**Kick-off: radio-controlled mecanum-wheel drift tank, 1:18**

Our toy buyers want a ready-built drift tank for children from eight up. It is a 1:18 tank on four mecanum wheels with its own radio handset. It must drive forwards and back, slide sideways and spin on the spot. Plan for 100,000 sets a year.

**Size and mass**
- Tank: no more than 200 x 160 x 110 mm.
- Handset: no more than 140 x 95 x 60 mm, for a child's two hands.
- Both together, with batteries: no more than 750 g.

**Driving**
- Use: dry, smooth indoor floors.
- Speed: at least 3 km/h on the level, a child's walking pace.
- Running time: 0.3 h on a charge, at about 6 W.
- Supply: a 3.7 V toy pack, charged outside the tank by the stock USB lead with a two-way SM plug.
- Radio: full control at 10 m.

**Turret**
- It turns at least 25 degrees to each side and stays where it is put.
- The end of its travel must take 10 N pushed sideways at the barrel's tip.
- A red aiming beam leaves the barrel, Class 1 to IEC 60825-1.

**Handling and safety**
- A child may lean on the tank: allow 50 N upward on any one wheel.
- A jammed wheel must not overheat the tank.
- The handset runs on AA cells. A cell put in backwards must not make contact.
- Battery covers open only with a tool, and their screws stay with the covers.
- The toy has to pass EN 71-1 and IEC 62115.

Processes, suppliers and the split into pieces are open.

# The design

**Four wheels that must each turn alone**

Sliding and spinning need four independently driven wheels, so there are four motors. I allow 0.55 kg for the tank, or 5.4 N. If rolling takes a tenth of that, the wheels need 0.14 N each, plus something for acceleration.

I take a 62 mm wheel. A 130-size motor does 13,000 rpm at 3.7 V, and I gear it down about 24:1. That gives 6 km/h without load, twice the target, which leaves room for losses. Two spur stages would need about 49 teeth on each large gear. At module 0.5 that makes the gear case 28 mm high. Three stages of 10:28, 10:28 and 10:31 give 24.3:1, and the 20.1 mm motor then sets the height, at 23.2 mm. A worm would be compact but wastes power that I don't have.

Each wheel gets 0.0007 x 24.3 x 0.8 = 0.0136 N m at rated load. That is 0.44 N at the tread, three times the rolling need. Without load the speed is 535 rpm, or 6.3 km/h. Under load the pack, main fuse and shunt lose 1.6 A x 0.4 ohm = 0.64 V and each bridge 0.12 V, so a motor sees 2.94 V. It then turns at about 7,900 rpm, which is 3.8 km/h.

At stall the last mesh carries 0.072 N m / 7.75 mm = 9.3 N. On 3.8 mm of face, with a form factor of 0.25, that is about 20 MPa, which suits acetal, as it yields near 60 MPa.

The motors lie across the tank, back to back, so all shafts are parallel and I need no bevel gears. Their rear bosses clear each other by 0.2 mm. Both trains of an axle share one acetal case, split through the shafts. Every bearing is then a half bore that moulds without slides, and the gears are laid in from above.

**The wheel**

Eight rollers stand at 45 degrees on a 24.2 mm radius. Their barrel outline follows the 31 mm wheel radius. Each 20 mm tyre spans about 27 of its 45 degrees, so the wheel dips by up to 31 x (1 - cos 9°) = 0.4 mm between tyres. Six rollers of that length would dip 1.3 mm. I accept the 0.4 mm as a slight buzz, because the pins need solid lobes at both ends.

A roller is an acetal core with a TPE tyre moulded over it, running on a 2 mm steel pin. The pins lie in open seats in two ABS hub halves. The inner half's seats are 0.08 mm tight, so eight rollers stay put while the outer half is fitted. There are left-hand and right-hand wheels, and the top rollers must form an X seen from above.

The steel axle is 4 mm in its outer bearing. With 50 N on a wheel the lever is 55.5 - 37.1 = 18.4 mm, so bending gives 50 x 18.4 / 6.28 = 146 MPa. When the outboard end of a roller touches the floor, the load sits about 6 mm further out and the stress rises to about 200 MPa, still inside cold-worked steel, which yields at about 300 MPa. Mecanum wheels also push sideways. A collar on the axle takes the outward thrust and a boss on the output gear the inward thrust. At this volume the axle is cold headed, which forms the collar without cutting away a larger bar.

**Hull and pack**

The two gear cases leave 35.2 mm between them. The 52.6 mm pack does not fit there lengthwise, so it lies across, with a lane beside it for its plug. The main board sits above the bay. The pack's SM plug meets a socket on a short flying lead, so both can be drawn out by hand. The lead is laced through the board, which keeps a pull off its solder.

I split the hull at axle height. A tub with a lid at deck level would need closed axle holes, and the drives could not be dropped in complete. With the seam at 31 mm, the openings for axles, grille and panels are all shared between the halves, and the trim is trapped when six screws close the hull.

Hull, turret and handset shells are moulded ABS, mostly 1.2 to 1.6 mm thick, with draft. Window sides lean 3 to 3.5 degrees where the mould halves shut on each other.

**A turret that stays where it is put**

A motor would add a fifth drive to a pack that only just lasts, so the turret turns by hand. A hollow neck passes through the deck. A wave washer between the deck and a retainer below pulls the neck down onto the deck with 30 N. With friction of 0.2 at radii of 10.3 and 9.4 mm, it holds with about 0.12 N m. The laser's leads go down the neck, so the swing needs firm stops, and a lug on the retainer gives 30 degrees each way. Ten newtons at the muzzle make 0.94 N m, or 59 N on the lug at 16 mm. Four keys carry that torque into the neck, so the screws don't have to.

The barrel is screwed to the neck, and the pod is only a cover. The laser is a bought 6 mm Class 1 module.

**Current, leads and the handset**

Running draw is 1.6 A. The controller holds the pack to 2.5 A, below the 3 A of its connectors, and stops the motors after 1 s at that limit. Each motor also has its own resettable fuse. Motor, laser and switch leads use three different connector series, so none fits another kind of socket.

The handset has two thumb sticks, five keys and two AA cells. Ribs beside the contacts stand 49.6 mm apart for a reversed cell, which is 50.3 mm long and so does not go in. The contacts are stamped phosphor bronze, soldered straight to the board. Both battery covers hook in with two tongues and close with an M2 screw in a brass insert; a nylon washer keeps the screw in the cover.

**Assembly and service**

Switch and main board go into the lower hull first, then the two greased and closed gear cases, then the leads and trim. The turret is built onto the upper hull, its laser lead is plugged in, and the hull is shut. The wheels go on after that, each held by one centre screw, so they come off without opening the hull. Each gear train needs 0.3 g of silicone grease; the efficiency of 0.8 depends on it.

**Check against the brief**

- Tank size: met. 174 mm over the wheels, 140 mm over the hubs and 97 mm at the raised muzzle, inside 200 x 160 x 110 mm.
- Handset size: met, about 125 x 82 x 50 mm with its shoulder keys, against 140 x 95 x 60 mm.
- Mass: met on the estimate of 650 g for both; 750 g is allowed.
- Movements: met by four separate drives and the X pattern.
- Speed: met by calculation on a pack at 3.7 V, 3.8 km/h at rated load, less a little for each motor's own fuse. Below about 3.3 V the tank falls under 3 km/h at that load.
- Running time: to be tested. 0.5 Ah / 1.6 A = 0.31 h at 5.9 W, but only if the pack gives its full capacity at that current.
- Supply and charging plug: met by the 3.7 V pack, whose two-way SM plug comes out of the bay for the stock USB lead.
- Radio at 10 m: to be tested. The controller's pin table and the crystal's load must also be checked against the data sheets before boards are ordered.
- Turret swing: met, 30 degrees each way where 25 are asked. Holding friction: to be tested.
- 10 N at the muzzle: the four keys carry about 31 N each, some 16 MPa in bending, and hold; the barrel, the neck and the ABS stops under the deck are to be tested.
- 50 N on a wheel: the axle holds; the hub lobes, the drive between hub and axle, and the gear case are to be tested.
- Beam: Class 1 module chosen; the finished toy is to be tested.
- Jammed wheel: current limit and fuses are in place; temperatures are to be tested.
- Reversed AA cell: met for a 50.3 mm cell; shorter makes are to be tested. An LR6 may measure only 49.2 mm and then slips between the ribs. Its flat end still stops on the ribs at the plus contact, but the unloaded contact stands only a few tenths of a millimetre behind their faces, so that gap must be checked on samples.
- Battery covers: they open only with a tool; the washer's hold on a loosened screw is to be tested.
- EN 71-1 and IEC 62115: to be tested.
- 100,000 sets a year: moulding and cold heading suit it; mould cavities and assembly time are still to be worked out.

One more weak spot: the two feet under the nose clear the floor by only 3.5 mm, so a thick carpet edge will catch them.

design.py (build123d, millimetres) builds the pieces and their assembly, and ends with product, the parts list, where each made piece names the folder of its shop programs. Its other words: bodies: what moves as one, the first standing still; joins: how the copies of a body hold; joints: a tree, each at 0 in the pose drawn; holds_by: the pair that keeps a setting, or hand, or load; flexible: thin and springy; stops: copies that meet at the end of a range; couples: gears, screws, belts and cables; rolls: how it runs on the floor; cables: drawn only; order: each copy with the way it comes from, and how far; show: about six seconds of the product at work; along: threaded on before the wire is fixed; beside: lies by the product; yearly: how many are made in a year; spec: the ratings, loads, sizes and flows of such a product; drives: what moves each axis. Part 1 of 4:

FILE: design.py
"""Radio-controlled 1:18 drift tank on four mecanum wheels, with its handset. The nose points to -x, the tank's left side is -y."""

import math
from functools import cache

from build123d import *


# Mouldings
DRAFT = 1
FINE_DRAFT = 0.6  # ribs, bores and seats
WINDOW_DRAFT = 3.5  # the sides of a notch in a rim, beside which the mould's halves shut on each other
WALL = 1.6
THIN = 1.4
RIB = 1.2
PLAY = 0.1  # on one side
FIT = 0.2  # across a moulded spigot in its seat
RUN = 0.12  # across a steel shaft in a moulded bore
LEAD_IN = 0.3
CORNER_R = 0.75  # inside, between two walls
THIN_CORNER_R = THIN / 2
ROOT_R = 0.4  # at the foot of a rib or boss
DOME_CURVE = [(0, 0), (0.06, 0.5), (0.42, 0.94), (1, 1)]  # from rim to crown of a rounded shell: shares of the way in and of the height
FULL_CURVE = [(0, 0), (0.06, 0.6), (0.3, 0.95), (1, 1)]

# Self-tapping screws 2.2 and their bosses
SCREW_D = 2.2
SHORT_SCREW = 6.5
LONG_SCREW = 9.5
PILOT_D = 1.75  # at the mouth
PILOT_DEPTH = 7.6
CLEAR_D = 2.5
HEAD_ROOM_D = 4.7
BOSS_D = 4.8
WELL_D = 7  # the tube round a sunk screw head

# Chassis
AXLE_X = 56
WHEEL_R = 31
WHEEL_Y = 55.5  # the wheel's middle plane
AXLE_Z = WHEEL_R

# Mecanum wheel: z along the axle, outboard, from the middle plane
ROLLERS = 8
ROLLER_ANGLE = 45
ROLLER_CIRCLE_R = 24.2
TYRE_L = 20
TREAD_ANGLE = 24
TREAD_W = 0.4
TREAD_DEPTH = 0.15
CORE_D = 7.6
COLLAR_D = 9.8
COLLAR_L = 1.1
CORE_NOSE_D = 8
CORE_L = 24.1
PIN_D = 2
ROLLER_PIN_L = 30
ROLLER_BORE = PIN_D + FIT
PIN_GRIP = 0.08  # by which the inner hub's seats are narrower than the pins
SEAT_FLARE = 0.6
LOBE_IN = 12.3  # the lobe's two faces, along the roller
LOBE_OUT = 16.3
LOBE_R = 3.4
HUB_Z = 14.5
STAR_Z = 12  # underside of the toothed plate
TOOTH_R = 25
NOTCH_R = 17.6
TOOTH_SLOPE = 22
DRUM_R = 16.6
DISH_R = 15.1
DISH_Z = 12.9
WEB_Z = (6, 7.5)
HUB_SCREW_R = 8.2
HUB_SCREWS = 3
HUB_SEAT_Z = 1.5
SOCKET_D = 9.4
SOCKET_Z = -12
HUB_KEY = (1.4, 6)  # width and outer radius of the key that clocks the halves
CAP_R = 14.8
CAP_BORE_R = 12.3
CAP_Z = 12.8
CAP_LUGS = 6
CAP_LUG_R = 10.4
CAP_BOSS = [(8.6, 10), (6.8, 10.9)]  # diameter, top
CAP_SEAT_Z = 8.6
CAP_PEG_D = 2
CAP_PEG_R = 9
# wheel: (end, side, hand of its rollers, angle at which it stands)
WHEELS = {"front left": (-1, -1, 1, 5), "front right": (-1, 1, -1, -16), "rear left": (1, -1, -1, 17), "rear right": (1, 1, 1, -13)}

# Drive: x from the axle towards the tank's middle, y from the centre line, z from the case's split
MODULE = 0.5
PRESSURE_ANGLE = 20
BACKLASH = 0.06
STAGES = [(10, 28), (10, 28), (10, 31)]  # teeth of pinion and wheel, from the motor on
SHIFT = 0.35  # of each pinion's profile; its wheel has as much less
ADDENDUM = 1.1  # in modules: long teeth keep a contact ratio of 1.2 with all the play taken up
DEDENDUM = 1.35
PINION_ADDENDUM = 1.2
CENTRES = [MODULE * (a + b) / 2 for a, b in STAGES]
RATIO = math.prod(b / a for a, b in STAGES)
SECOND_X = CENTRES[2]
FIRST_X = SECOND_X + CENTRES[1]
MOTOR_X = FIRST_X + CENTRES[0]
MOTOR_Y = 27.4  # the can's front
POD_Y = 24  # inner wall of the gear room
BULKHEAD_Y = 28.8
STEP_Y = 32  # where the first stage begins
OUTER_Y = 34.4  # outer wall of the gear room
END_PLAY = 0.2
PINION_L = 5
PINION_WINDOW_D = 7
WEB_DEPTH = 0.8  # of the first gear's cored web
GEAR_BORE = PIN_D + RUN
FIRST_PIN_L = 10
SECOND_PIN_L = 14
PIN_END_Y = 36
ROLL_IN = (15, 1.1, 0.5)  # a gear is rolled into mesh by this angle, from so far beside and above its seat
PIN_ROOM = 0.3  # at each end of a gear's pin
BEARING_END_Y = 37.1
AXLE_D = 4  # in the outer bearing and under the output gear
AXLE_END_D = 3.5
AXLE_COLLAR_D = 5.2
AXLE_Y = (8.5, 52.5)
AXLE_STEP_Y = (23.7, 44.6)  # where the full diameter begins and ends
AXLE_CONE = 0.5
AXLE_BLOCK_X = 3.4  # half the width of a bearing block
THRUST_BOSS = (6.4, 0.6)  # on the output gear: diameter, height
AXLE_PRESS = 0.06  # on the plain diameter; the knurl's crests stand above it
PINION_PRESS = 0.04  # on the motor's plain shaft
HEX_AF = 6
HEX_Y = 37.6
HEX_COLLAR_D = 7.4
HEX_GRIP = 7.4
CASE_H = 11.6
CASE_EAVES = [(27.5, CASE_H), (35.8, 9.8)]  # y, z: the roof falls with the hull's shoulder
CASE_BACK_X = -4.5
CASE_POD_X = -10
CASE_SCREWS = [(3, 0), (14.5, 0)]
CASE_MOUNTS = [(11.5, -13), (11.5, 13)]
CASE_SEAT = 1.6
CRADLE_Y = (10, 21)
TERMINAL_WINDOW = (15.7, 11.4)

# Motor, size 130
MOTOR_D = 20.1
MOTOR_FLATS = 15.1
MOTOR_L = 25
MOTOR_BOSS_D = 6.1
MOTOR_BOSS_L = 1.6
MOTOR_REAR_BOSS = (10, 2.3)  # diameter, length; the shaft ends flush with it
MOTOR_SHAFT_D = 2
MOTOR_SHAFT_L = 8
TERMINAL_Z = -22.5
TERMINAL_PITCH = 7
TERMINAL_L = 2.6
MOTOR_RPM = 13000
MOTOR_RATED = 0.0007
MOTOR_STALL = 0.0037
GEAR_EFFICIENCY = 0.8  # with 0.3 g of silicone grease, NLGI 2, on the teeth, pins, journals and thrust faces of each train

# Hull
SEAM_Z = AXLE_Z
FLOOR_Z = 12
DECK_Z = 51.6
NOSE_X = -72
TAIL_X = 85
HULL_Y = 39
HULL_PLAN = [(NOSE_X, 30), (-61.5, HULL_Y), (78, HULL_Y), (TAIL_X, 33)]
SHOULDER = [(12, DECK_Z), (23, 50.4), (HULL_Y, 43)]  # y, z
HOOD = [(-42, DECK_Z), (-65.5, 49), (-76, 42.7)]  # x, z
BROW_Y = 15.7
BILGE = [(HULL_Y, 17), (33, FLOOR_Z)]
SILL_X = 27.5
EDGE_R = 0.8  # outside and inside
WELL_PLAN = [(-8, 10), (7, 20.5), (34, 20.5), (42, 13)]  # the shallow well round the turret
WELL_Z = 49.8
FIN_X = (57, 65, 82, 84.4)
FIN_Y = (20.5, 23.5, 29, 32.5)
FIN_Z = 55.8
# The sides of the three kinds of window lean 3 degrees from the seam, where the mould's halves shut on each other
GRILLE_OUTLINE = [(22.9, 16.2), (27.4, 20.1), (28, SEAM_Z), (27.6, 38.2), (21.9, 41.6)]  # y, z
GRILLE_X = -79.5
GRILLE_FACE = (15.6, 23.2, 38.3)  # half width, bottom, top
SLATS = 7
SLAT_PITCH = 4
SLAT_W = 2.4
STUD_PITCH = 12.8
STUD = (7.2, 4, 4.4)  # hexagon: wide, high, its face from the hull's nose
CHIN = (-66.6, 8, 12.6)  # the round boss under the nose: x, diameter, underside
TAIL_OUTLINE = [(20, 20.5), (23.8, 24), (24.2, SEAM_Z), (23.8, 38), (20, 41)]
PANEL_OUTLINE = [(22, 13.7), (24.4, 16.5), (25.2, SEAM_Z), (24.7, 39), (21.5, 42.6)]  # x, z
PANEL_Y = (35.95, 40.2)
FLANGE = 1.05
AXLE_HOLE_D = HEX_COLLAR_D + 0.8
FEET = [(-64.8, -18), (-64.8, 18)]
FOOT_D = 11
FOOT_Z = 3.5
FOOT_PAD = (8.3, 11)  # diameter and underside of the pad that a foot is screwed to
HULL_SCREWS = [(-64.8, -8), (-64.8, 8), (12.3, -31.6), (12.3, 31.6), (72, -18), (72, 18)]
HULL_SEAT_Z = 28
GRILLE_RIB = 1.8
TONGUE_Z = WALL + 0.15  # a hatch tongue's underside
GUIDE_W = 1.4
GUIDE_X = (-50.4, -31.5, 31.5, 50.4, 70)

# Battery bay, switch and main board
BAY_X = -1.5
BAY = (25, 53.4, 17)  # along x, along y, deep: the pack, and beside it a lane for its plug and the flying lead
BAY_EAR_Y = -13
DIVIDER = (1, -22, 11, 19)  # the rib between pack and lane: its face, its two ends, its lower edge
LEAD_WINDOW_Y = (12, 21.4)  # in the lane's roof; the flying lead's socket passes it
HATCH_T = 1.5
EAR_REACH = 5.6  # from the bay's wall to the hatch screw
EAR_Z = 3.8  # where the hatch's ear meets its boss
HATCH_SEAT_Z = 2
HATCH_SCREW = (2, 5)  # ISO 7045 M2 x 5
HATCH_WASHER = (4, 0.5)  # diameter, thickness: it grips the thread behind the ear and keeps the screw with its hatch
INSERT = (3, 3)  # diameter, length
TONGUE_W = 7
TONGUE_L = 2
CELL_D = 14.6
CELL_L = 52.6
SWITCH_AT = (68.5, 0)
SWITCH_Z = 18
SWITCH_BODY = (6.9, 12.7, 7)
SWITCH_EARS = 19
SWITCH_TRAVEL = 4
BOARD_OUTLINE = [(-13.5, -28), (13.5, -28), (13.5, 26), (6, 33), (-13.5, 33)]
BOARD_T = 1.6
BOARD_Z = 32.6
BOARD_SCREWS = [(9.5, -24.6), (9.5, 24.6)]
BOARD_RIBS_Y = (-20, 0, 12, 25)
PLUG_SIZES = {"PH": (2, 5.9, 4.5, 6, 8), "XH": (2.5, 7.4, 5.75, 7, 9.8), "ZH": (1.5, 4.5, 3.5, 4.5, 5.6)}  # JST, two ways: pitch, length, width, height, height with the plug
PLUG_OFFSET = 0.55  # of the housing from its pins
# socket: (series, x, y, turn). Motors, laser and switch each have a series of their own, so that no lead fits where it does harm
SOCKETS = {"front left": ("PH", -10, -5, 90), "front right": ("PH", -10, 5, 90), "rear left": ("PH", 10, -17, 90), "rear right": ("PH", 10, 17, 90),
           "laser": ("ZH", 1, -17.5, 90), "switch": ("XH", -8.8, 18, 90)}
LACING_HOLES = [(3.6, 18.2), (6.2, 18.2)]  # the flying lead comes up through these, which take the pull off its solder
LEAD_PADS = [(0.6, 25.4), (3.6, 25.4)]  # plus, minus
# JST SM wire-to-wire pair, two ways: the plug of stock 3.7 V toy packs and of their USB charging leads
SM_BODY = (7.5, 5.6)  # wide, high
SM_PITCH = 2.5
SM_SOCKET_L = 17
SM_PLUG_L = (7, 7)  # in the socket, behind it
SM_WALL = 0.8
SM_BARB = (0.6, 2.5, 4.5)  # height; its foot and its face from the mouth
SM_AT = (6.6, 4)  # the socket's mouth

# Turret
TURRET_X = 19
CHEEK_Z = 73.2
ELEVATION = 4.5
TURRET_SWING = 30
COLLAR_RING = (21.2, 24.2, 53)  # bore, outside, top
COLLAR_STEP_Z = 51.6
NECK_D = 20.8
NECK_Z = (51, 55)
SPIGOT_D = 16.8
WAVE_WASHER = (17.2, 24, 0.25, 0.9)  # bore, outside, sheet, working height
DECK_PAD = (40, WELL_Z - 2.2)  # diameter and underside of the thicker deck round the neck
RETAINER_Z = DECK_PAD[1] - WAVE_WASHER[3]
RETAINER_D = 25
RETAINER_T = 3
RETAINER_SCREW_X = 5.1
RETAINER_KEY = (3, 6, 8.1, 3.3)  # width, inner and outer face, height
RETAINER_KEY_ANGLES = (50, 130, 230, 310)
STOP_R = (13, 14.6)  # the open ring under the deck
STOP_REACH = 19.6  # of the two stops at the ring's ends
STOP_ARC = 28  # over which a stop is braced
STOP_HALF_ANGLE = 20  # of the retainer's lug
STEM = (10, 67)  # length and top of the neck's stem
WIRE_WAY = (5.2, 6.7)  # passes the laser's plug
EARS = [(-15, -1.5), (9.5, -1.5)]  # where the gun is screwed to the neck, in the gun's coordinates
EAR_D = 5.2
# Gun and pod: x along the bore and y up, both from the cheek's centre, z sideways from the split
GUN_W = 7.2
GUN_TOP = 16
GUN_BOTTOM = -11.2
MUZZLE_X = (-94.3, -90.5)
MUZZLE_Y = (-13.4, 16.4)
BORES = [(10, 6.4, 8.6), (-1.5, 8.8, 11.4)]  # height, bore, countersink
BAY_WINDOW = (-84.5, -26, -4.2, 9.8)  # the sunk field in the barrel's side
FIELD_Z = 4.9
TUBE_Y = 1.7
EAR_PAD = (6.4, GUN_W + 0.4)  # diameter, face
YOKE_WINDOW = (-13.6, 10, -5.8)  # front, rear and top of the opening in the gun's belly
VENTS = [(-40, -64), (-70, -83.5)]  # rear and front end of each one's lower edge
VENT_Y = (6, 8.2)
VENT_SLANT = 3
TUBE_SLOT = (-54, -42, 0.6)  # front, rear, width
GUN_SCREWS = {(-73.4, TUBE_Y): 4.6, (-31.2, TUBE_Y): 2}  # place: the seat of its head
GRIP = (-80, -56, -15.6, -3.4, 8.5)  # front, rear, bottom, top, half width
RAIL = (-35, -12, 10.6, 9)  # front, rear, bottom, half width
SIGHT = (-76, -59, 17.2, 4.2)
BREECH_X = 31.5
MAGAZINE = [(13, 2.6), (50.6, 4), (41, -10.6), (13, -10.6)]
MAGAZINE_W = 12
MAGAZINE_PLATE = [(15.5, -6), (41, -6), (37.4, -13.2), (15.5, -13.2)]  # hollow; its top lies within the magazine
LASER_D = 6
LASER_X = (-90.7, -80.2)
POD_W = 16.2
# rim and crown of the pod's half
POD_ROWS = [((-21, 0), (-14.9, 0)), ((-20.2, 9.5), (-13, 7.4)), ((-15, 16.2), (-8.2, 12.4)), ((-3, 18.9), (-1, 14.8)), ((14, 19.5), (12, 14.6)), ((32, 19.1), (28, 14)),
            ((50, 18.2), (42, 11.8)), ((66, 15), (52, 9)), ((68, -2), (52, 0)), ((44, -17), (32, -10)), ((18, -19.5), (12, -13.6)), ((0, -20), (0, -15)),
            ((-13, -18.2), (-8.2, -12.4)), ((-19.8, -10), (-13, -7.4))]
POD_CUT = [(57, 22), (57, 15.4), (35.4, 13.6), (33.4, 12.8), (32.5, 10.8), (33, 2.4), (9.8, -17), (9.8, -26), (70, -26), (70, 22)]
POD_FLOOR_END_X = 10.5  # at the split
TAIL_LAND = [(44, 14.2), (57, 9.6)]  # x, z: blunts the tail's side edge to a land of 0.7
PORT_LAND_X = -13.1  # blunts the roof where it runs out on the rail
TAIL_RIB = [(-11.4, 13), (33, 13), (47, 13.6), (47, 15.8), (33, 14.7), (-11.4, 14.7)]
GUN_RIBS = [(-11.5, -9, 14), (11, 2.5, 14)]  # x, from y, to y
POD_SCREWS = [(0, 0), (26.6, 6.6), (46.5, 10.6)]
POD_SEAT = 2
LABEL_SEAT = (2.5, 33, 4.4)  # in the roof: front, rear, half width
LABEL_DEPTH = 0.4
DIMPLES = (25.9, 10.6, 2.3)  # middle of the two full rows, pitch
DIMPLE_ROWS = (4, 4, 1)
CHEEK_R = (7.1, 13.5)
CHEEK_SEAT_Z = 15.7
CHEEK_BOSS_Z = 18.2
CHEEK_NOTCHES = 6
CHEEK_PEG_R = 10.2

# Handset: origin on the floor between the sticks, y away from the player
HANDSET_AT = (2, 237)
PAD_SEAM_Z = 17
PAD_TOP_Z = 35
# rim, crown of the top shell and crown of the bottom shell, for the right half
PAD_ROWS = [((0, 7), (0, 3.6), (0, 4)), ((12, 7.6), (12, 4), (12, 4.4)), ((18, 12.6), (20, 8), (20, 7.6)), ((24, 17.4), (26, 12), (26, 11)), ((37, 14.4), (35.5, 10), (34.5, 8.6)),
            ((53.5, 7.4), (46.4, 3.6), (45, 2)), ((57.4, -6), (48.4, -7), (48, -7)), ((61, -21), (48, -16), (50, -21)), ((62.6, -39), (46.6, -25), (52, -36)), ((58, -56), (44.4, -31), (51, -47)),
            ((47.4, -62.4), (41.6, -33), (47.2, -49.6)), ((37, -54), (38, -31), (43, -45)), ((30, -41), (32.4, -26), (37, -34)), ((24.5, -31.6), (25, -24), (27, -25.6)),
            ((18.5, -33.4), (17, -28), (17, -28)), ((11.5, -36.2), (10.5, -32), (10.5, -30.4)), ((0, -36.3), (0, -32.4), (0, -30.6))]
PAD_PANEL = [(18.5, -10.5), (28.5, -28), (28.5, -42)]
PAD_PANEL_Z = 32.6
AERIAL = [(18, -1), (17, 11), (10.5, 15.8)]
AERIAL_Z = (11, 33)
AERIAL_GROOVES = (2.8, 2.3, 5, 0.7)  # the first one's x, pitch, number on each side, width
PANEL_LINES = [[(14.6, -20.4), (19.8, -20.4)], [(0, -32.8), (11.2, -32.8), (20.6, -27.4)]]  # right half
LINE = (0.5, 0.3)  # wide, deep
GRIP_STEP = [(24, -32), (35, -22.6), (46, -36), (44, -64), (30, -64)]  # within it the grip's inner flank is set back
GRIP_STEP_SHIFT = (0.7, 0.1, 0.15)
SLIDER_WINDOW = (5.8, 2.8)
SLIDER_FRAME = (0.8, 0.5)  # wide, high
GRIP_SEAM = [(65, -21.6), (57.6, -23.4), (57.6, -39), (58.4, -57)]
GRIP_SEAM_W = 0.6
STICK_X = 33
BEZEL = (19.4, 24.4, 35.8, 37.2)  # bore, outside, seat, top
BEZEL_HOLE_D = 21.6
STICK_TILT = 18
DOME_R = 11.2
STEM_D = 5.8
THUMB_D = 15
THUMB_Z = (45.5, 50)
KEY_D = 7.4
KEY_PITCH = 10.3
KEY_Y = -24.3
KEY_TOP_Z = 34.2
KEY_TRAVEL = 0.25
KEY_PLAY = 0.3  # between a key's flange and the shell, so that no switch is held down
PAD_SWITCH_Y = -15.2
LAMP_Y = -2.2
SHOULDER_AT = (37, 14.4)
SHOULDER_TURN = -22
SHOULDER_KEY = (18, 6.4, 2.4)  # long, high, proud
SHOULDER_Z = 18.3
PAD_BAY_Y = -11.6
PAD_BAY = (56, 29.6, 16.2)
PAD_EAR_Y = 6
PAD_SCREWS = [(-48.6, -38), (48.6, -38), (-47.5, -16), (47.5, -16), (0, 10.9)]
PAD_BOARD_Z = 20  # the board and all that is on it
PAD_BOARD_T = 1.6
PAD_BOARD = [(17, 3.8), (24, 11.6), (30, 12.4), (42.4, 7.4), (42.4, -11), (40, -23.5), (24, -25.6), (16, -30)]
PAD_BOARD_SCREWS = [(-36, -19), (36, -19)]
GIMBAL = (12, 9.5, 6.5, 8)  # side, height, pivot, lever above the pivot
GIMBAL_LEVER_D = 3.4
STICK_PRESS = 0.1
PIVOT_Z = PAD_BOARD_Z + PAD_BOARD_T + GIMBAL[2]
AA_D = 14.3  # IEC LR6
AA_L = 50.3
AA_PIP = (5.1, 1.2)
PIP_GAP = 5.8  # between the two shoulders beside a contact; at a plus end they keep a cell's flat end off it
MINUS_ROOM = 0.4  # between a cell's flat end and the shoulders that stop it
MINUS_SHIFT = 1.6  # of a minus contact and its shoulders from the cell's axis, so that a reversed cell's pip meets a shoulder
PAD_RIB_Y = 1.5  # of the ribs under the board, between the sticks
CONTACT_T = 0.4
CONTACT_W = 5
CONTACT_TAIL_W = 2
CONTACT_TAIL_X = 24  # clear of the sticks' bodies
CONTACT_BEND_R = 1.2
CONTACT_ANGLES = (-60, 17, -42)  # of its jog, leaf and tip, from the upright


def lean(height, degrees=DRAFT):
    return abs(height) * math.tan(math.radians(degrees))


def polar(radius, degrees):
    return radius * math.cos(math.radians(degrees)), radius * math.sin(math.radians(degrees))


def cut(*tools):
    add(tools, mode=Mode.SUBTRACT)


def both_ways(half):
    """An outline that is symmetric about the x axis, from its half."""
    return [*half, *((x, -y) for x, y in half[::-1])]


def both_sides(half):
    """An outline that is symmetric about the y axis, from its half."""
    return [*half, *((-x, y) for x, y in half[::-1] if x)]


def box_outline(x0, x1, y0, y1):
    return [(x0, y0), (x1, y0), (x1, y1), (x0, y1)]


def inset(points, by):
    """The polygon moved inward."""
    corners = [Vector(p) for p in points]
    turn = math.copysign(1, sum(a.cross(b).Z for a, b in zip(corners, corners[1:] + corners[:1])))
    moved = []
    for a, b, c in zip(corners[-1:] + corners[:-1], corners, corners[1:] + corners[:1]):
        u, v = (b - a).normalized(), (c - b).normalized()
        step = Vector(-u.Y - v.Y, u.X + v.X) * (turn * by / (1 + u.dot(v)))
        moved.append((b.X + step.X, b.Y + step.Y))
    return moved


def prism(points, z0, z1, draft=DRAFT):
    """The polygon at z0 drawn out to z1, narrowing by the draft; a negative draft widens."""
    foot = [(*p, z0) for p in points]
    head = [(*p, z1) for p in inset(points, lean(z1 - z0, draft))]
    sides = [[foot[k - 1], foot[k], head[k], head[k - 1]] for k in range(len(points))]
    return Solid(Shell([Face(Wire.make_polygon(face)) for face in (foot, head, *sides)]))


def slab(x0, x1, y0, y1, z0, z1, draft=FINE_DRAFT):
    return prism(box_outline(x0, x1, y0, y1), z0, z1, draft)


def turned(profile, at=(0, 0)):
    """A solid of revolution about z from its (radius, z) corners."""
    return Pos(*at) * Solid.revolve(Face(Wire.make_polygon([(r, 0, z) for r, z in profile])), 360, Axis.Z)


def peg(d, z0, z1, at=(0, 0), draft=FINE_DRAFT):
    """A round of diameter d at z0 that narrows towards z1; a negative draft widens."""
    return turned([(0, z0), (d / 2, z0), (d / 2 - lean(z1 - z0, draft), z1), (0, z1)], at)


def block(x, y, z0, z1, at=(0, 0)):
    return Pos(*at) * slab(-x / 2, x / 2, -y / 2, y / 2, z0, z1, 0)


def bore(d, mouth, floor, at=(0, 0), draft=0.0):
    """A hole with a lead-in at its mouth; d is its size at the floor."""
    way, wide = math.copysign(LEAD_IN, floor - mouth), d / 2 + lean(floor - mouth, draft)
    return turned([(0, mouth), (wide + LEAD_IN, mouth), (wide, mouth + way), (d / 2, floor), (0, floor)], at)


def pilot(mouth, floor, at=(0, 0)):
    """The cored hole for a self-tapping screw."""
    return bore(PILOT_D - 2 * lean(floor - mouth, FINE_DRAFT), mouth, floor, at, FINE_DRAFT)


def rod(d, start, end):
    return Solid.make_cylinder(d / 2, (Vector(end) - Vector(start)).length, Plane(start, z_dir=Vector(end) - Vector(start)))


def rim(shape, z):
    """Its edges that lie level at z."""
    return shape.edges().filter_by(lambda edge: all(abs((edge @ t).Z - z) < 1e-4 for t in (0, 0.5, 1)))


def boss(d, top, floor, at=(0, 0), radius=ROOT_R):
    """A round of diameter d at its top, with draft and a fillet at its foot."""
    foot, under = d / 2 + lean(top - floor, FINE_DRAFT), floor - math.copysign(PLAY, top - floor)
    body = turned([(0, top), (d / 2, top), (foot, floor), (foot + radius, floor), (foot + radius, under), (0, under)], at)
    return body.fillet(radius, rim(body, floor).sort_by(Edge.length)[:1])


def rounded(pocket, mouth, radius=CORNER_R):
    """The pocket with all its corners rounded, but for the rim of its mouth."""
    return pocket.fillet(radius, pocket.edges() - rim(pocket, mouth))


def inside_corners(part, where=lambda middle: True):
    """Its inside edges that are sharper than 30 degrees; where chooses among them by their middles."""
    normals = {}
    for face in part.faces():
        for edge in face.edges().filter_by(lambda edge: where(edge.center())):
            normals.setdefault(edge, []).append(face.normal_at(edge.center()))
    steps = {edge: pair[0] - pair[-1] for edge, pair in normals.items()}
    return ShapeList(edge for edge, step in steps.items() if step.length > 0.5 and part.is_inside(edge.center() + step * 0.02))


def roots(part, places, d):
    """The inside edges round the feet of the bosses of diameter d."""
    return inside_corners(part, lambda middle: any(abs(math.dist((middle.X, middle.Y), at) - d / 2) < ROOT_R for at in places))


def rib(x0, x1, y0, y1, top, floor):
    """A rib of that size at its top, with draft and a fillet round its foot."""
    sole = prism(inset(box_outline(x0, x1, y0, y1), -CORNER_R), floor, floor - math.copysign(PLAY, top - floor), 0)
    body = slab(x0, x1, y0, y1, top, floor, -FINE_DRAFT) + sole
    return body.fillet(ROOT_R, inside_corners(body))


def faceted(facets, inside, shrink=0.0, radius=0.0):
    """The convex body round the point inside. Each facet is three points; shrink moves all facets in, radius rounds the edges."""
    body = Solid.make_box(500, 500, 500, Plane((-250, -250, -250)))
    for facet in facets:
        a, b, c = map(Vector, facet)
        normal = (b - a).cross(c - a).normalized()
        normal *= -math.copysign(1, normal.dot(Vector(inside) - a))
        body = body.split(Plane(a - normal * (shrink + radius), z_dir=normal), Keep.BOTTOM)
    return body.offset_3d([], radius).solid() if radius else body


def across(a, b):
    """The facet along y through two (x, z) points."""
    return (a[0], 0, a[1]), (b[0], 0, b[1]), (a[0], 1, a[1])


def along(a, b):
    """The facet along x through two (y, z) points."""
    return (0, *a), (0, *b), (1, *a)


def level(z):
    return across((0, z), (1, z))


def walls(outline, z, way, draft=DRAFT):
    """The facets that stand on an outline at z and lean in, upward or downward."""
    return [((*outline[k - 1], z), (*outline[k], z), (*p, z + way)) for k, p in enumerate(inset(outline, lean(1, draft)))]


def paired(*facets):
    """The facets with their mirror images in y."""
    return [*facets, *(tuple((x, -y, z) for x, y, z in facet) for facet in facets)]


def smooth_loop(points, steps):
    """The control points of the cubic arcs of a smooth closed curve; arc k ends at point k."""
    p = [Vector(point) for point in points]
    speeds = [(p[k] - p[k - 1]) / steps[k] for k in range(len(p))]
    slopes = [(speeds[k] * steps[k - len(p) + 1] + speeds[k - len(p) + 1] * steps[k]) / (steps[k] + steps[k - len(p) + 1]) for k in range(len(p))]
    return [(p[k - 1], p[k - 1] + slopes[k - 1] * (steps[k] / 3), p[k] - slopes[k] * (steps[k] / 3), p[k]) for k in range(len(p))]


def dome(rows, base, height, wall=0.0, curve=DOME_CURVE):
    """A smooth half shell's body: its outline shrinks from the rim, at base, to the flat crown. With wall: the room inside, open at the base."""
    steps = [math.dist(rows[k - 1][0], rows[k][0]) ** 0.5 for k in range(len(rows))]
    rim, crown = smooth_loop(inset([r for r, _ in rows], wall), steps), smooth_loop([c for _, c in rows], steps)
    low, top = base - math.copysign(bool(wall), height), base + height - math.copysign(wall, height)
    nets = [[[r + (c - r) * share + Vector(0, 0, low + (top - low) * high) for r, c in zip(*arcs)] for share, high in curve] for arcs in zip(rim, crown)]
    ends = [Face(Wire([Edge.make_bezier(*net[k]) for net in nets])) for k in (0, -1)]
    return Solid(Shell([*ends, *map(Face.make_bezier_surface, nets)]))

# ---- Mecanum wheel ----

SLANT = math.sin(math.radians(ROLLER_ANGLE))
ROLLER_PITCH = 360 / ROLLERS
ROLLER_PLANE = Plane((0, 0, 0), x_dir=(1, 0, 0), z_dir=(0, 1, 1))  # z along the first roller of a right-hand wheel
LOBE_EDGE_Y = LOBE_OUT / SLANT - HUB_Z  # where the lobe's outer face leaves the flat teeth
NOTCH = (math.sqrt(NOTCH_R ** 2 - LOBE_EDGE_Y ** 2), LOBE_EDGE_Y)
TOOTH_TIP = [polar(TOOTH_R, -1), (math.sqrt(TOOTH_R ** 2 - LOBE_EDGE_Y ** 2), LOBE_EDGE_Y)]


def on_roller(along_it, above):
    """(y, z) of a point along the first roller and above its axis."""
    return (along_it - above) * SLANT, (along_it + above) * SLANT


def spun(point, degrees):
    return tuple(Vector(point).rotate(Axis.Z, degrees))[:2]


def tyre_radius(along_it):
    """The elliptic outline, half axes R and R x root 2, that keeps the wheel's envelope round."""
    return math.sqrt(WHEEL_R ** 2 - (along_it * SLANT) ** 2) - ROLLER_CIRCLE_R


def tooth_flank(degrees=0.0):
    """The plane of a tooth's sloping side; its z points out of the tooth."""
    root, tip = Vector(*spun(NOTCH, degrees - ROLLER_PITCH), HUB_Z), Vector(*spun(TOOTH_TIP[0], degrees), HUB_Z)
    out = (tip - root).normalized().cross(Vector(0, 0, 1))
    return Plane(root, z_dir=out + Vector(0, 0, lean(1, TOOTH_SLOPE)))


def facet_of(plane, shift=0.0):
    origin = plane.origin + plane.z_dir * shift
    return origin, origin + plane.x_dir, origin + plane.y_dir


@cache
def hub_tooth():
    tip = [(*TOOTH_TIP[0], HUB_Z), (*TOOTH_TIP[1], HUB_Z), (TOOTH_TIP[0][0] + lean(HUB_Z - STAR_Z, 7), TOOTH_TIP[0][1], STAR_Z)]
    inner = [(12, 0, 0), (12, 1, 0), (12, 0, 1)]
    back = [(0, 0, 0), (0, 0, 1), (*polar(1, -20), 0)]
    return faceted([level(HUB_Z), level(STAR_Z), tip, inner, back, facet_of(tooth_flank()), facet_of(ROLLER_PLANE, LOBE_OUT)], (20, 4, 13))


@cache
def hub_arm(seat_w):
    """One flat tooth, and the lobe that slopes away from it and holds a roller pin in an open seat with a flared mouth."""
    flank = tooth_flank(ROLLER_PITCH)
    with BuildPart() as arm:
        with BuildSketch(ROLLER_PLANE.offset(LOBE_IN)):
            with BuildLine():
                Polyline((ROLLER_CIRCLE_R, -LOBE_R), (ROLLER_CIRCLE_R - 0.2, -5.2), (12, -5.2), (12, LOBE_R), (ROLLER_CIRCLE_R, LOBE_R))
                ThreePointArc((ROLLER_CIRCLE_R, LOBE_R), (ROLLER_CIRCLE_R + LOBE_R, 0), (ROLLER_CIRCLE_R, -LOBE_R))
            make_face()
        extrude(amount=LOBE_OUT - LOBE_IN)
        split(bisect_by=Plane.XY.offset(HUB_Z), keep=Keep.BOTTOM)
        split(bisect_by=flank.offset(-WALL), keep=Keep.TOP)
        low = on_roller(LOBE_OUT, -LOBE_R)
        web = [facet_of(flank), facet_of(flank, -WALL), level(HUB_Z - 1), along(on_roller(LOBE_IN + 1, 0), on_roller(LOBE_IN + 1, 1)),
               along(on_roller(0, -LOBE_R), low), along(low, (low[0] + lean(5, 3), low[1] + 5))]
        add(faceted(web, (16.4, 12, 11.5)))  # the next tooth's side, carried down to the lobe
        add(hub_tooth())
        end, half = ROLLER_PIN_L / 2 + PLAY, (PIN_D + FIT) / 2
        back_y, back_z = on_roller(end, -half)
        seat = [on_roller(10, half), on_roller(end, half), (back_y, back_z), (back_y + lean(0.8), back_z - 0.8), (back_y + lean(back_z - 2.8, 15), 2), (on_roller(10, half)[0], 2)]
        inner, outer = (ROLLER_CIRCLE_R + s * (seat_w / 2 - lean(STAR_Z - back_z, FINE_DRAFT)) for s in (-1, 1))
        cut((Plane.YZ * prism(seat, ROLLER_CIRCLE_R - PIN_D, ROLLER_CIRCLE_R + PIN_D, 0)) & slab(inner, outer, 0, 20, STAR_Z, 1, -FINE_DRAFT))
        cut(ROLLER_PLANE * slab(inner - SEAT_FLARE, outer + SEAT_FLARE, -half, LOBE_R + 1, LOBE_IN, LOBE_IN + SEAT_FLARE + 0.2, 45))
    return arm.part


@cache
def hub_star(seat_w):
    """What both hub halves share: drum, web, teeth and lobes, for a right-hand wheel."""
    inner = DISH_R - lean(DISH_Z - WEB_Z[1])
    with BuildPart() as star:
        add([peg(2 * NOTCH_R, STAR_Z, HUB_Z, draft=0), peg(2 * DRUM_R, STAR_Z, 0, draft=DRAFT)])
        fillet(rim(star, STAR_Z).sort_by(Edge.length)[0], CORNER_R)
        with PolarLocations(0, ROLLERS):
            add(hub_arm(seat_w))
        cut(turned([(0, HUB_Z), (NOTCH_R - 0.4, HUB_Z), (DISH_R, DISH_Z), (inner, WEB_Z[1]), (0, WEB_Z[1])]))
        cut(peg(2 * DISH_R, 0, WEB_Z[0], draft=DRAFT))
        fillet([edge for z in WEB_Z for edge in rim(star, z).filter_by(lambda edge: edge.is_closed)], CORNER_R)
    return star.part


def handed(shape, hand):
    return shape if hand > 0 else mirror(shape, Plane.XZ, mode=Mode.PRIVATE)


@cache
def outer_hub():
    with BuildPart() as hub:
        add(hub_star(PIN_D + FIT))
        with PolarLocations(HUB_SCREW_R, HUB_SCREWS):
            add(boss(WELL_D - 0.15, -1, WEB_Z[0]))
            cut(peg(HEAD_ROOM_D, HUB_SEAT_Z, WEB_Z[1], draft=-FINE_DRAFT), peg(CLEAR_D, 0, HUB_SEAT_Z, draft=0), bore(BOSS_D + FIT, -1, 0))
        cut(bore(SOCKET_D + 3 * PLAY, WEB_Z[0], WEB_Z[1]), peg(SOCKET_D + 1, -1, WEB_Z[0]))  # pilots on the inner half
        cut(slab(-HUB_KEY[1] - FIT, 0, -(HUB_KEY[0] + FIT) / 2, (HUB_KEY[0] + FIT) / 2, WEB_Z[0], WEB_Z[1], 0))
        cut(bore(CAP_PEG_D + FIT, WEB_Z[1], WEB_Z[0], (-CAP_PEG_R, 0)))
    return hub.part


def hexagon(flats):
    return [polar(flats / math.sqrt(3), 60 * k) for k in range(6)]


@cache
def inner_hub():
    """Its z points to the hull. Its seats grip the pins, so that the rollers stand while the outer half comes down."""
    with BuildPart() as hub:
        add(hub_star(PIN_D - PIN_GRIP))
        add(slab(-HUB_KEY[1], -SOCKET_D / 2 + 0.5, -HUB_KEY[0] / 2, HUB_KEY[0] / 2, -WEB_Z[1], WEB_Z[0], -FINE_DRAFT))
        add([boss(SOCKET_D, -WEB_Z[1], WEB_Z[0], radius=CORNER_R), boss(SOCKET_D + 0.3, -SOCKET_Z, WEB_Z[1], radius=CORNER_R)])
        socket = prism(hexagon(HEX_AF + FIT), -SOCKET_Z, -WEB_Z[0], FINE_DRAFT)
        cut(rounded(socket, -SOCKET_Z, ROOT_R), prism(hexagon(HEX_AF + 0.8), -SOCKET_Z, -SOCKET_Z - 0.5, 45))
        cut(peg(CLEAR_D, -WEB_Z[1], -WEB_Z[0], draft=0))
        with PolarLocations(HUB_SCREW_R, HUB_SCREWS):
            add(boss(BOSS_D, 0, WEB_Z[0]))
            cut(pilot(0, WEB_Z[0]))
    return hub.part


def make_outer_hub_right_hand():
    return outer_hub()


def make_outer_hub_left_hand():
    return handed(outer_hub(), -1)


def make_inner_hub_right_hand():
    return inner_hub()


def make_inner_hub_left_hand():
    return handed(inner_hub(), -1)


def make_hub_cap():
    floor = WEB_Z[1] + THIN
    with BuildPart() as cap:
        add(turned([(0, WEB_Z[1]), (CAP_BORE_R + 0.9, WEB_Z[1]), (CAP_BORE_R + THIN, CAP_Z - RIB), (CAP_R, CAP_Z - RIB), (CAP_R - 0.1, CAP_Z),
                    (CAP_BORE_R, CAP_Z), (CAP_BORE_R - 0.5, floor + 0.6), (CAP_BORE_R - 1.2, floor), (0, floor)]))
        with PolarLocations(0, CAP_LUGS, 180 / CAP_LUGS):
            add(prism([(CAP_LUG_R - 0.3, -1.7), (CAP_BORE_R + 0.6, -2.6), (CAP_BORE_R + 0.6, 2.6), (CAP_LUG_R - 0.3, 1.7)], floor, CAP_Z, 4))
        for d, top in CAP_BOSS:
            add(peg(d, floor, top, draft=4))
        cut(peg(HEAD_ROOM_D, CAP_SEAT_Z, CAP_Z, draft=-DRAFT), peg(CLEAR_D, WEB_Z[1], CAP_SEAT_Z, draft=0))
        with PolarLocations(HUB_SCREW_R, HUB_SCREWS):
            cut(peg(HEAD_ROOM_D, WEB_Z[1], floor + 0.3, draft=-DRAFT))
        add(peg(CAP_PEG_D, WEB_Z[1], WEB_Z[0], (-CAP_PEG_R, 0), 4))
    return cap.part


def make_roller_core():
    tyre, collar, end = TYRE_L / 2, TYRE_L / 2 + COLLAR_L, CORE_L / 2
    half = [(CORE_D / 2, tyre), (COLLAR_D / 2, tyre), (COLLAR_D / 2, collar - 0.3), (COLLAR_D / 2 - 0.3, collar), (CORE_NOSE_D / 2, collar), (CORE_NOSE_D / 2, end - 0.3),
            (CORE_NOSE_D / 2 - 0.3, end), (ROLLER_BORE / 2 + LEAD_IN, end), (ROLLER_BORE / 2, end - LEAD_IN)]
    with BuildPart() as core:
        with BuildSketch(Plane.XZ):
            Polygon(*both_ways(half), align=None)
        revolve(axis=Axis.Z)
    return core.part


def tyre_body(less=0.0):
    end = TYRE_L / 2
    edge = tyre_radius(end) - less
    with BuildPart() as body:
        with BuildSketch(Plane.XZ):
            with BuildLine():
                ThreePointArc((edge, 0.5 - end), (tyre_radius(0) - less, 0), (edge, end - 0.5))
                Polyline((edge, end - 0.5), (edge - 0.5, end), (CORE_D / 2, end), (CORE_D / 2, -end), (edge - 0.5, -end), (edge, 0.5 - end))
            make_face()
        revolve(axis=Axis.Z)
    return body.part


def make_roller_tyre():
    with BuildPart() as tread:  # fine lines that cross in diamonds
        with PolarLocations(0, 4, 45):
            Box(TREAD_W, 20, 30, rotation=(0, TREAD_ANGLE, 0))
        add(peg(20, 0.8 - TYRE_L / 2, TYRE_L / 2 - 0.8, draft=0), mode=Mode.INTERSECT)
        cut(tyre_body(TREAD_DEPTH), peg(CORE_D + 1, -TYRE_L, TYRE_L, draft=0))
    with BuildPart() as tyre:
        add(tyre_body())
        cut(tread.part)
    return tyre.part


# ---- Wheel drive: gears stand along z, which is the distance from the tank's centre line ----

def gear(teeth, shift, z0, z1, half_step=False):
    """Involute teeth with one on +x, or a gap there."""
    pitch, pressure = MODULE * teeth / 2, math.radians(PRESSURE_ANGLE)
    base, root, tip = pitch * math.cos(pressure), pitch - MODULE * (DEDENDUM - shift), pitch + MODULE * min(ADDENDUM + shift, PINION_ADDENDUM)
    thick = (MODULE * (math.pi / 2 + 2 * shift * math.tan(pressure)) - BACKLASH) / (2 * pitch) + math.tan(pressure) - pressure
    start = max(base, root + 0.05)
    flank = [(r, math.degrees(thick - math.tan(a := math.acos(base / r)) + a)) for r in (start, start + 0.4 * (tip - start), tip)]
    edges = []
    for k in range(teeth):
        at = 360 * (k + half_step / 2) / teeth
        rise, fall = [polar(r, at - a) for r, a in flank], [polar(r, at + a) for r, a in flank[::-1]]
        foot, heel, onward = (polar(root, at + a) for a in (-flank[0][1], flank[0][1], 360 / teeth - flank[0][1]))
        edges += [Edge.make_line(foot, rise[0]), Edge.make_three_point_arc(*rise), Edge.make_line(rise[2], fall[0]),
                  Edge.make_three_point_arc(*fall), Edge.make_line(fall[2], heel), Edge.make_line(heel, onward)]
    return Pos(0, 0, z0) * Solid.extrude(Face(Wire(edges)), (0, 0, z1 - z0))


GEAR_END = OUTER_Y - END_PLAY
MID_GEAR = BULKHEAD_Y + END_PLAY
LOW_GEAR = POD_Y + END_PLAY
OUTPUT_TEETH_Y = (LOW_GEAR + THRUST_BOSS[1], MID_GEAR - 2 * END_PLAY)
PINION_END = MOTOR_Y + MOTOR_SHAFT_L


def make_pinion():
    """Pressed on flush with the shaft's end, which stops the ram."""
    with BuildPart() as pinion:
        add(gear(STAGES[0][0], SHIFT, PINION_END - PINION_L, PINION_END, True))
        cut(bore(MOTOR_SHAFT_D - PINION_PRESS, PINION_END - PINION_L, PINION_END))
    return pinion.part


def make_first_gear():
    with BuildPart() as wheel:
        add(gear(STAGES[0][1], -SHIFT, STEP_Y, GEAR_END))
        add(gear(STAGES[1][0], SHIFT, MID_GEAR, STEP_Y, True))
        cut(turned([(2.4, GEAR_END), (5.2, GEAR_END), (5, GEAR_END - WEB_DEPTH), (2.6, GEAR_END - WEB_DEPTH)]))  # cored web
        cut(bore(GEAR_BORE, GEAR_END, MID_GEAR))
    return wheel.part


def make_second_gear():
    """Three of the pinion's teeth end flush with the output gear's, which leaves a pocket for the gate."""
    face, pitch = STEP_Y - END_PLAY, 360 / STAGES[2][0]
    with BuildPart() as wheel:
        add(gear(STAGES[1][1], -SHIFT, MID_GEAR, face))
        add(gear(STAGES[2][0], SHIFT, LOW_GEAR, MID_GEAR, True))
        add(peg(3.8, face, GEAR_END))
        cut(turned([(2.6, face), (5.2, face), (5, face - 1.4), (2.8, face - 1.4)]))
        cut(bore(GEAR_BORE, LOW_GEAR, GEAR_END))
        cut(prism([(0, 0), polar(6, -pitch), polar(6, 2 * pitch)], OUTPUT_TEETH_Y[0], LOW_GEAR, 0))
    return wheel.part


def make_output_gear():
    """Slips over the axle's inner end and is pressed up to the collar. Its boss takes the wheel's inward thrust."""
    back, face = OUTPUT_TEETH_Y
    with BuildPart() as wheel:
        add(gear(STAGES[2][1], -SHIFT, back, face))
        add(peg(THRUST_BOSS[0], back, LOW_GEAR))
        cut(turned([(3.7, face), (5.8, face), (5.6, face - 2), (3.9, face - 2)]))
        cut(bore(AXLE_D - AXLE_PRESS, face, LOW_GEAR))
    return wheel.part


def axle_outline():
    """(radius, z) from the inner end to the outer."""
    (start, end), (first, last), low, high = AXLE_Y, AXLE_STEP_Y, OUTPUT_TEETH_Y[1], STEP_Y
    thin, full, collar = AXLE_END_D / 2, AXLE_D / 2, AXLE_COLLAR_D / 2
    return [(0, start), (thin - LEAD_IN, start), (thin, start + LEAD_IN), (thin, first - AXLE_CONE), (full, first), (full, low), (collar, low), (collar, high), (full, high),
            (full, last), (thin, last + AXLE_CONE), (thin, end - LEAD_IN), (thin - LEAD_IN, end), (0, end)]


def make_axle():
    """Knurled under the output gear and under the hex drive. The collar stops the gear and takes the wheel's outward thrust."""
    with BuildPart() as axle:
        with BuildSketch(Plane.XZ):
            Polygon(*axle_outline(), align=None)
        revolve(axis=Axis.Z)
    return axle.part


def make_hex_drive():
    """Pressed on until the axle's end meets the floor of its bore."""
    shoulder, end, grip = WHEEL_Y + SOCKET_Z, WHEEL_Y + WEB_Z[0], AXLE_Y[1] - HEX_GRIP
    with BuildPart() as drive:
        add(peg(HEX_COLLAR_D, shoulder, HEX_Y))
        add(prism(hexagon(HEX_AF), shoulder, end - 0.4, FINE_DRAFT))
        add(prism(hexagon(HEX_AF - 2 * lean(end - 0.4 - shoulder, FINE_DRAFT)), end - 0.4, end, 45))
        cut(bore(AXLE_D + 0.04, HEX_Y, grip - LEAD_IN, draft=FINE_DRAFT), bore(AXLE_END_D - AXLE_PRESS, grip - LEAD_IN, AXLE_Y[1]), pilot(end, AXLE_Y[1]))
    return drive.part


CASE_END_X = MOTOR_X + MOTOR_FLATS / 2 + 0.2 + THIN
CASE_PLAN = both_ways([(CASE_BACK_X, POD_Y - THIN), (CASE_POD_X, POD_Y - THIN), (CASE_POD_X, 30), (CASE_BACK_X, OUTER_Y + THIN), (CASE_END_X, OUTER_Y + THIN)])


MOTOR_FLAT_X = MOTOR_X - MOTOR_FLATS / 2 - PLAY


def case_rooms():
    """The two gear rooms and the motors' room between them, in a half case that opens to -z. Their outlines step round the bearing blocks."""
    back, pod, end = CASE_BACK_X + THIN, CASE_POD_X + THIN, CASE_END_X - THIN
    inner, bulkhead, step, block = POD_Y - 0.05, BULKHEAD_Y - 0.05, FIRST_X - 1.9, STEP_Y + END_PLAY + 0.1
    gears = [(pod, inner), (step, inner), (step, bulkhead), (end, bulkhead), (end, OUTER_Y), (AXLE_BLOCK_X, OUTER_Y), (AXLE_BLOCK_X, block), (-AXLE_BLOCK_X, block),
             (-AXLE_BLOCK_X, OUTER_Y), (pod, 29.4)]
    wall, flat, tip, front = POD_Y - THIN, MOTOR_FLAT_X - 0.1, CRADLE_Y[0] - RIB / 2 - 1, MOTOR_Y + 0.15
    axle_block = [(back, AXLE_Y[0] - 1.3), (AXLE_BLOCK_X, AXLE_Y[0] - 1.3), (AXLE_BLOCK_X, AXLE_Y[0] + 2.2), (back, AXLE_Y[0] + 2.2)]
    pin_block = [(SECOND_X - 2.2, wall), (SECOND_X - 2.2, POD_Y - 3.2), (SECOND_X + 2.2, POD_Y - 3.2), (SECOND_X + 2.2, wall)]
    motors = both_ways([*axle_block, (back, wall), *pin_block, (flat - THIN, wall), (flat - THIN, tip), (flat, tip), (flat, front), (end, front)])
    gear_room = prism(gears, 0, CASE_H - THIN, FINE_DRAFT) & under_eaves(THIN)
    return [gear_room, gear_room.mirror(Plane.XZ), prism(motors, 0, CASE_H - THIN, FINE_DRAFT)]


def motor_cradles():
    roof, end = CASE_H - THIN + 0.2, CASE_END_X - 0.6
    with BuildPart() as cradles:
        add([slab(MOTOR_FLAT_X - 0.6, end, s * y - RIB / 2, s * y + RIB / 2, 5, roof, -0.55) for y in CRADLE_Y for s in (-1, 1)])
        cut(rod(MOTOR_D + PLAY, (MOTOR_X, -MOTOR_Y, 0), (MOTOR_X, MOTOR_Y, 0)) & slab(MOTOR_FLAT_X, end - 0.8, -MOTOR_Y, MOTOR_Y, 0, roof, 0))
    return cradles.part


def seat_lips(d, x, y0, y1):
    """The lead-in all round the mouth of a half bearing."""
    half = d / 2 + LEAD_IN
    return slab(x - half, x + half, y0, y1, 0, 2 * LEAD_IN, 45)


def gear_room_lips():
    """The lead-in on the walls between which the gears come down."""
    back, front, block = CASE_POD_X + THIN + LEAD_IN, FIRST_X - 1.9, STEP_Y + END_PLAY + 0.1
    room = [(back, POD_Y), (front, POD_Y), (front, BULKHEAD_Y), (CASE_END_X - THIN, BULKHEAD_Y), (CASE_END_X - THIN, OUTER_Y), (AXLE_BLOCK_X, OUTER_Y), (AXLE_BLOCK_X, block),
            (-AXLE_BLOCK_X - 1, block), (back, BULKHEAD_Y - 1)]
    return prism(inset(room, -LEAD_IN - 0.05), 0, 2 * LEAD_IN, 45)


def motor_stop():
    """The rib behind both motors, clear of their rear bosses."""
    half, tip, top = MOTOR_Y - MOTOR_L - PLAY, MOTOR_REAR_BOSS[0] / 2 + 0.4, CASE_H - 1
    outline = both_sides([(half - 2 * LEAD_IN, tip), (half - 0.05, tip + 2 * LEAD_IN), (half, top)])
    return (Plane.YZ * prism(outline, MOTOR_X - RIB, MOTOR_X + RIB, 0)) & slab(MOTOR_X - RIB / 2, MOTOR_X + RIB / 2, -2 * half, 2 * half, tip, top, -FINE_DRAFT)


def terminal_window():
    return slab(CASE_END_X - 2, CASE_END_X + 1, -TERMINAL_WINDOW[0] / 2, TERMINAL_WINDOW[0] / 2, 0, TERMINAL_WINDOW[1] / 2, WINDOW_DRAFT)


def under_eaves(wall=0.0):
    return faceted(paired(along(*CASE_EAVES)), (0, 0, 0), wall)

@cache
def case_half():
    """Half a twin gear case, open to -z."""
    with BuildPart() as case:
        add(prism(CASE_PLAN, 0, CASE_H, FINE_DRAFT))
        add(under_eaves(), mode=Mode.INTERSECT)
        cut(*case_rooms())
        fillet(inside_corners(case.part), THIN_CORNER_R)
        for x, d in ((0, 2 * AXLE_BLOCK_X + 0.2), (SECOND_X, 4.6), (FIRST_X, 4.6)):
            housing = rod(d, (x, OUTER_Y + 0.6, 0), (x, BEARING_END_Y, 0)) & slab(x - 4, x + 4, OUTER_Y, BEARING_END_Y + 1, 0, 4, 0)
            add([housing, housing.mirror(Plane.XZ)])
        add([motor_cradles(), motor_stop()])
        cut(gear_room_lips(), gear_room_lips().mirror(Plane.XZ))
        seats = [(AXLE_END_D + RUN, 0, AXLE_Y[0] - 0.4, POD_Y - 4), (AXLE_D + 0.4, 0, POD_Y - 2.2, POD_Y + 1), (AXLE_D + RUN, 0, STEP_Y - 1, BEARING_END_Y + 1),
                 *((PIN_D, x, PIN_END_Y - length - PIN_ROOM, PIN_END_Y + PIN_ROOM) for x, length in ((SECOND_X, SECOND_PIN_L), (FIRST_X, FIRST_PIN_L))),
                 (MOTOR_BOSS_D + PLAY, MOTOR_X, MOTOR_Y - 1, BULKHEAD_Y + 1)]  # diameter, x, from y, to y
        for s in (-1, 1):
            for d, x, y0, y1 in seats:
                cut(rod(d, (x, s * y0, 0), (x, s * y1, 0)), seat_lips(d, x, s * (y0 - 0.2), s * (y1 + 0.2)))
            cut(rod(PINION_WINDOW_D, (MOTOR_X, s * (OUTER_Y - 0.5), 0), (MOTOR_X, s * BEARING_END_Y, 0)))
        cut(terminal_window())
        for at in CASE_MOUNTS:
            add(boss(WELL_D + 0.3, 0, CASE_H - THIN, at))
            cut(peg(BOSS_D + 0.2, CASE_SEAT, CASE_H, at, -FINE_DRAFT), peg(CLEAR_D, 0, CASE_SEAT, at, 0))
    return case.part


def make_gear_case_lid():
    with BuildPart() as lid:
        add(case_half())
        for at in CASE_SCREWS:
            add(boss(WELL_D + 0.3, -1, CASE_H - THIN, at))
            cut(peg(HEAD_ROOM_D, CASE_SEAT, CASE_H, at, -FINE_DRAFT), peg(CLEAR_D, 0, CASE_SEAT, at, 0), bore(BOSS_D + FIT, -1, 0, at))
    return lid.part


def make_gear_case_base():
    with BuildPart() as base:
        add(case_half())
        for at in CASE_SCREWS:
            add(boss(BOSS_D, 0, CASE_H - THIN, at))
            cut(pilot(0, CASE_H - THIN, at))
    return base.part


# ---- Hull, in the tank's coordinates ----

HULL_OUTLINE = both_ways(HULL_PLAN)
INNER_FLOOR_Z = FLOOR_Z + WALL
NOSE_FACET = across(*HOOD[1:])
TAIL_RAMP = across((TAIL_X, 18), (77, FLOOR_Z))
TAIL_ANGLE_X = TAIL_X - WALL - FLANGE - 0.5
CORNER_FACET = ((-65.5, 23.4, 48.2), (-62, HULL_Y - 1, 43.2), (NOSE_X, 30, 39.5))


def upper_body(shrink=0.0):
    facets = [level(SEAM_Z - 8), level(DECK_Z), *walls(HULL_OUTLINE, SEAM_Z, 1), across(*HOOD[:2]), NOSE_FACET, across((78, DECK_Z), (TAIL_X, 46)),
              *paired(along(*SHOULDER[:2]), along(*SHOULDER[1:]), CORNER_FACET, ((-42, *SHOULDER[0]), (-42, *SHOULDER[1]), (-65.5, 23.4, 48.2)))]
    body = faceted(facets, (0, 0, 40), shrink, EDGE_R)
    return body.split(Plane.XY.offset(SEAM_Z - bool(shrink)), Keep.TOP)


def deck_bulges(shrink=0.0):
    """The two tail fins and the engine cover between them."""
    (x0, x1, x2, x3), (y0, y1, y2, y3) = FIN_X, FIN_Y
    fin = [level(FIN_Z), level(42), across((x0, 51), (x1, FIN_Z)), across((x2, FIN_Z), (x3 - 0.4, 52)), across((x3 - 0.4, 52), (x3, 42)), along((y0, 51), (y1, FIN_Z)),
           along((y2, FIN_Z), (y3, 52)), along((y3, 52), (y3 + 0.5, 44)), ((60, 29, 48.5), (60, 28, 52), (68, y3 + 0.2, 48.5)), across((x0, 51), (x0 - 0.5, 42)), along((y0, 51), (y0 - 0.5, 42))]
    cover = [level(54.6), level(44), across((64, 51), (70, 54.6)), across((77, 54.6), (82, 48)), *paired(along((15.5, 51), (10, 54.6)), ((64, 11, 51), (69, 15.5, 51), (71, 9, 54.6)))]
    right = faceted(fin, (72, 26, 50), shrink, EDGE_R / 2)
    return [right, right.mirror(Plane.XZ), faceted(cover, (73, 0, 50), shrink, EDGE_R / 2) & upper_plan(shrink)]


def upper_plan(shrink):
    return prism(inset(HULL_OUTLINE, shrink + 0.5), SEAM_Z, 60)


def deck_hollows(grow=0.0):
    """The well round the turret, the scoops in the hood and the sunk fields in the shoulders."""
    well = [level(WELL_Z), level(60), *walls(both_ways(WELL_PLAN), WELL_Z, 1, -35)]
    scoop = [level(60), ((-6, 13, 51.4), (-42, 14, 49.5), (-42, 24, 49)), along((12, DECK_Z), (14, 49.5)), across((-43, 49.2), (-48, 51.6)),
             along((30, 40), (30, 60)), across((-2, 40), (-2, 60))]
    (y0, z0), (y1, z1) = SHOULDER[1:]
    field = [level(60), along((y0, z0 - THIN), (y1, z1 - THIN)), along((28, 48.2), (29.4, 46)), across((42, 48), (40.6, 45)), along((41, 40), (41, 60)),
             ((10, 28, 48.2), (-8, 37, 44), (10.8, 29.2, 46))]
    right = [faceted(scoop, (-30, 20, 55), -grow), faceted(field, (25, 35, 50), -grow)]
    return [faceted(well, (TURRET_X, 0, 55), -grow), *right, *(hollow.mirror(Plane.XZ) for hollow in right)]


@cache
def upper_skin():
    top = GRILLE_OUTLINE[-1][1]
    brow = [NOSE_FACET, level(top), across((HOOD[2][0], top), (HOOD[2][0] + 0.05, top + 1)), across((NOSE_X + 2, 0), (NOSE_X + 2, 1)),
            *paired(CORNER_FACET, ((HOOD[2][0], BROW_Y, top), (NOSE_X, GRILLE_OUTLINE[-1][0] - 0.2, top), (HOOD[2][0] + 0.1, BROW_Y, top + 1)))]
    with BuildPart() as skin:
        add([upper_body(), *deck_bulges(), faceted(brow, (NOSE_X, 0, top + 1))])
        cut(*deck_hollows())
        for s in (-1, 1):
            cut(slab(-61.5, -54.5, s * 21.4, s * 22.4, 48.2, 52, -5))
            cut(slab(-4, PANEL_OUTLINE[-1][0] - 0.5, s * (PANEL_Y[0] - PLAY), s * (HULL_Y + 1), 41, 46, 0))  # the sunk field ends on the side panel
        add(turned([(0, WELL_Z), (COLLAR_RING[1] / 2 + 0.4, WELL_Z), (COLLAR_RING[1] / 2 + 0.3, COLLAR_STEP_Z), (COLLAR_RING[1] / 2 + 0.05, COLLAR_STEP_Z + 0.1),
                    (COLLAR_RING[1] / 2, COLLAR_RING[2] - 0.4), (COLLAR_RING[1] / 2 - 0.4, COLLAR_RING[2]),
                    (COLLAR_RING[0] / 2 + 0.1, COLLAR_RING[2]), (COLLAR_RING[0] / 2, NECK_Z[0]), (0, NECK_Z[0])], (TURRET_X, 0)))
    return skin.part


@cache
def upper_room():
    with BuildPart() as room:
        add([upper_body(WALL), *deck_bulges(WALL)])
        cut(*deck_hollows(WALL))
        for s in (-1, 1):  # keeps the side wall whole under the sunk field
            cut(slab(-17, 17, s * (PANEL_Y[0] - THIN), s * HULL_Y, 41.2, 50, -DRAFT))
    return room.part


def trim_windows():
    """The openings for grille, rear panel, side panels and axles; the seam splits each of them."""
    side = [Plane.XZ * prism(both_sides(PANEL_OUTLINE), s * (PANEL_Y[0] - PLAY), s * (HULL_Y + 3), 0) for s in (-1, 1)]
    axles = [rod(AXLE_HOLE_D, (x, s * (HULL_Y - 3), AXLE_Z), (x, s * (HULL_Y + 3), AXLE_Z)) for x in (-AXLE_X, AXLE_X) for s in (-1, 1)]
    return [Plane.YZ * prism(both_sides(GRILLE_OUTLINE), NOSE_X - 8, NOSE_X + WALL + 0.3, 0), Plane.YZ * prism(both_sides(TAIL_OUTLINE), TAIL_X - WALL - 0.3, TAIL_X + 3, 0), *side, *axles]


def grille_ribs(z):
    """Ribs behind the grille's flanges, from the seam to z."""
    front = NOSE_X + WALL + FLANGE + 0.5
    return [slab(front, front + GRILLE_RIB, s * 26, s * 33, SEAM_Z, z, -FINE_DRAFT) for s in (-1, 1)]
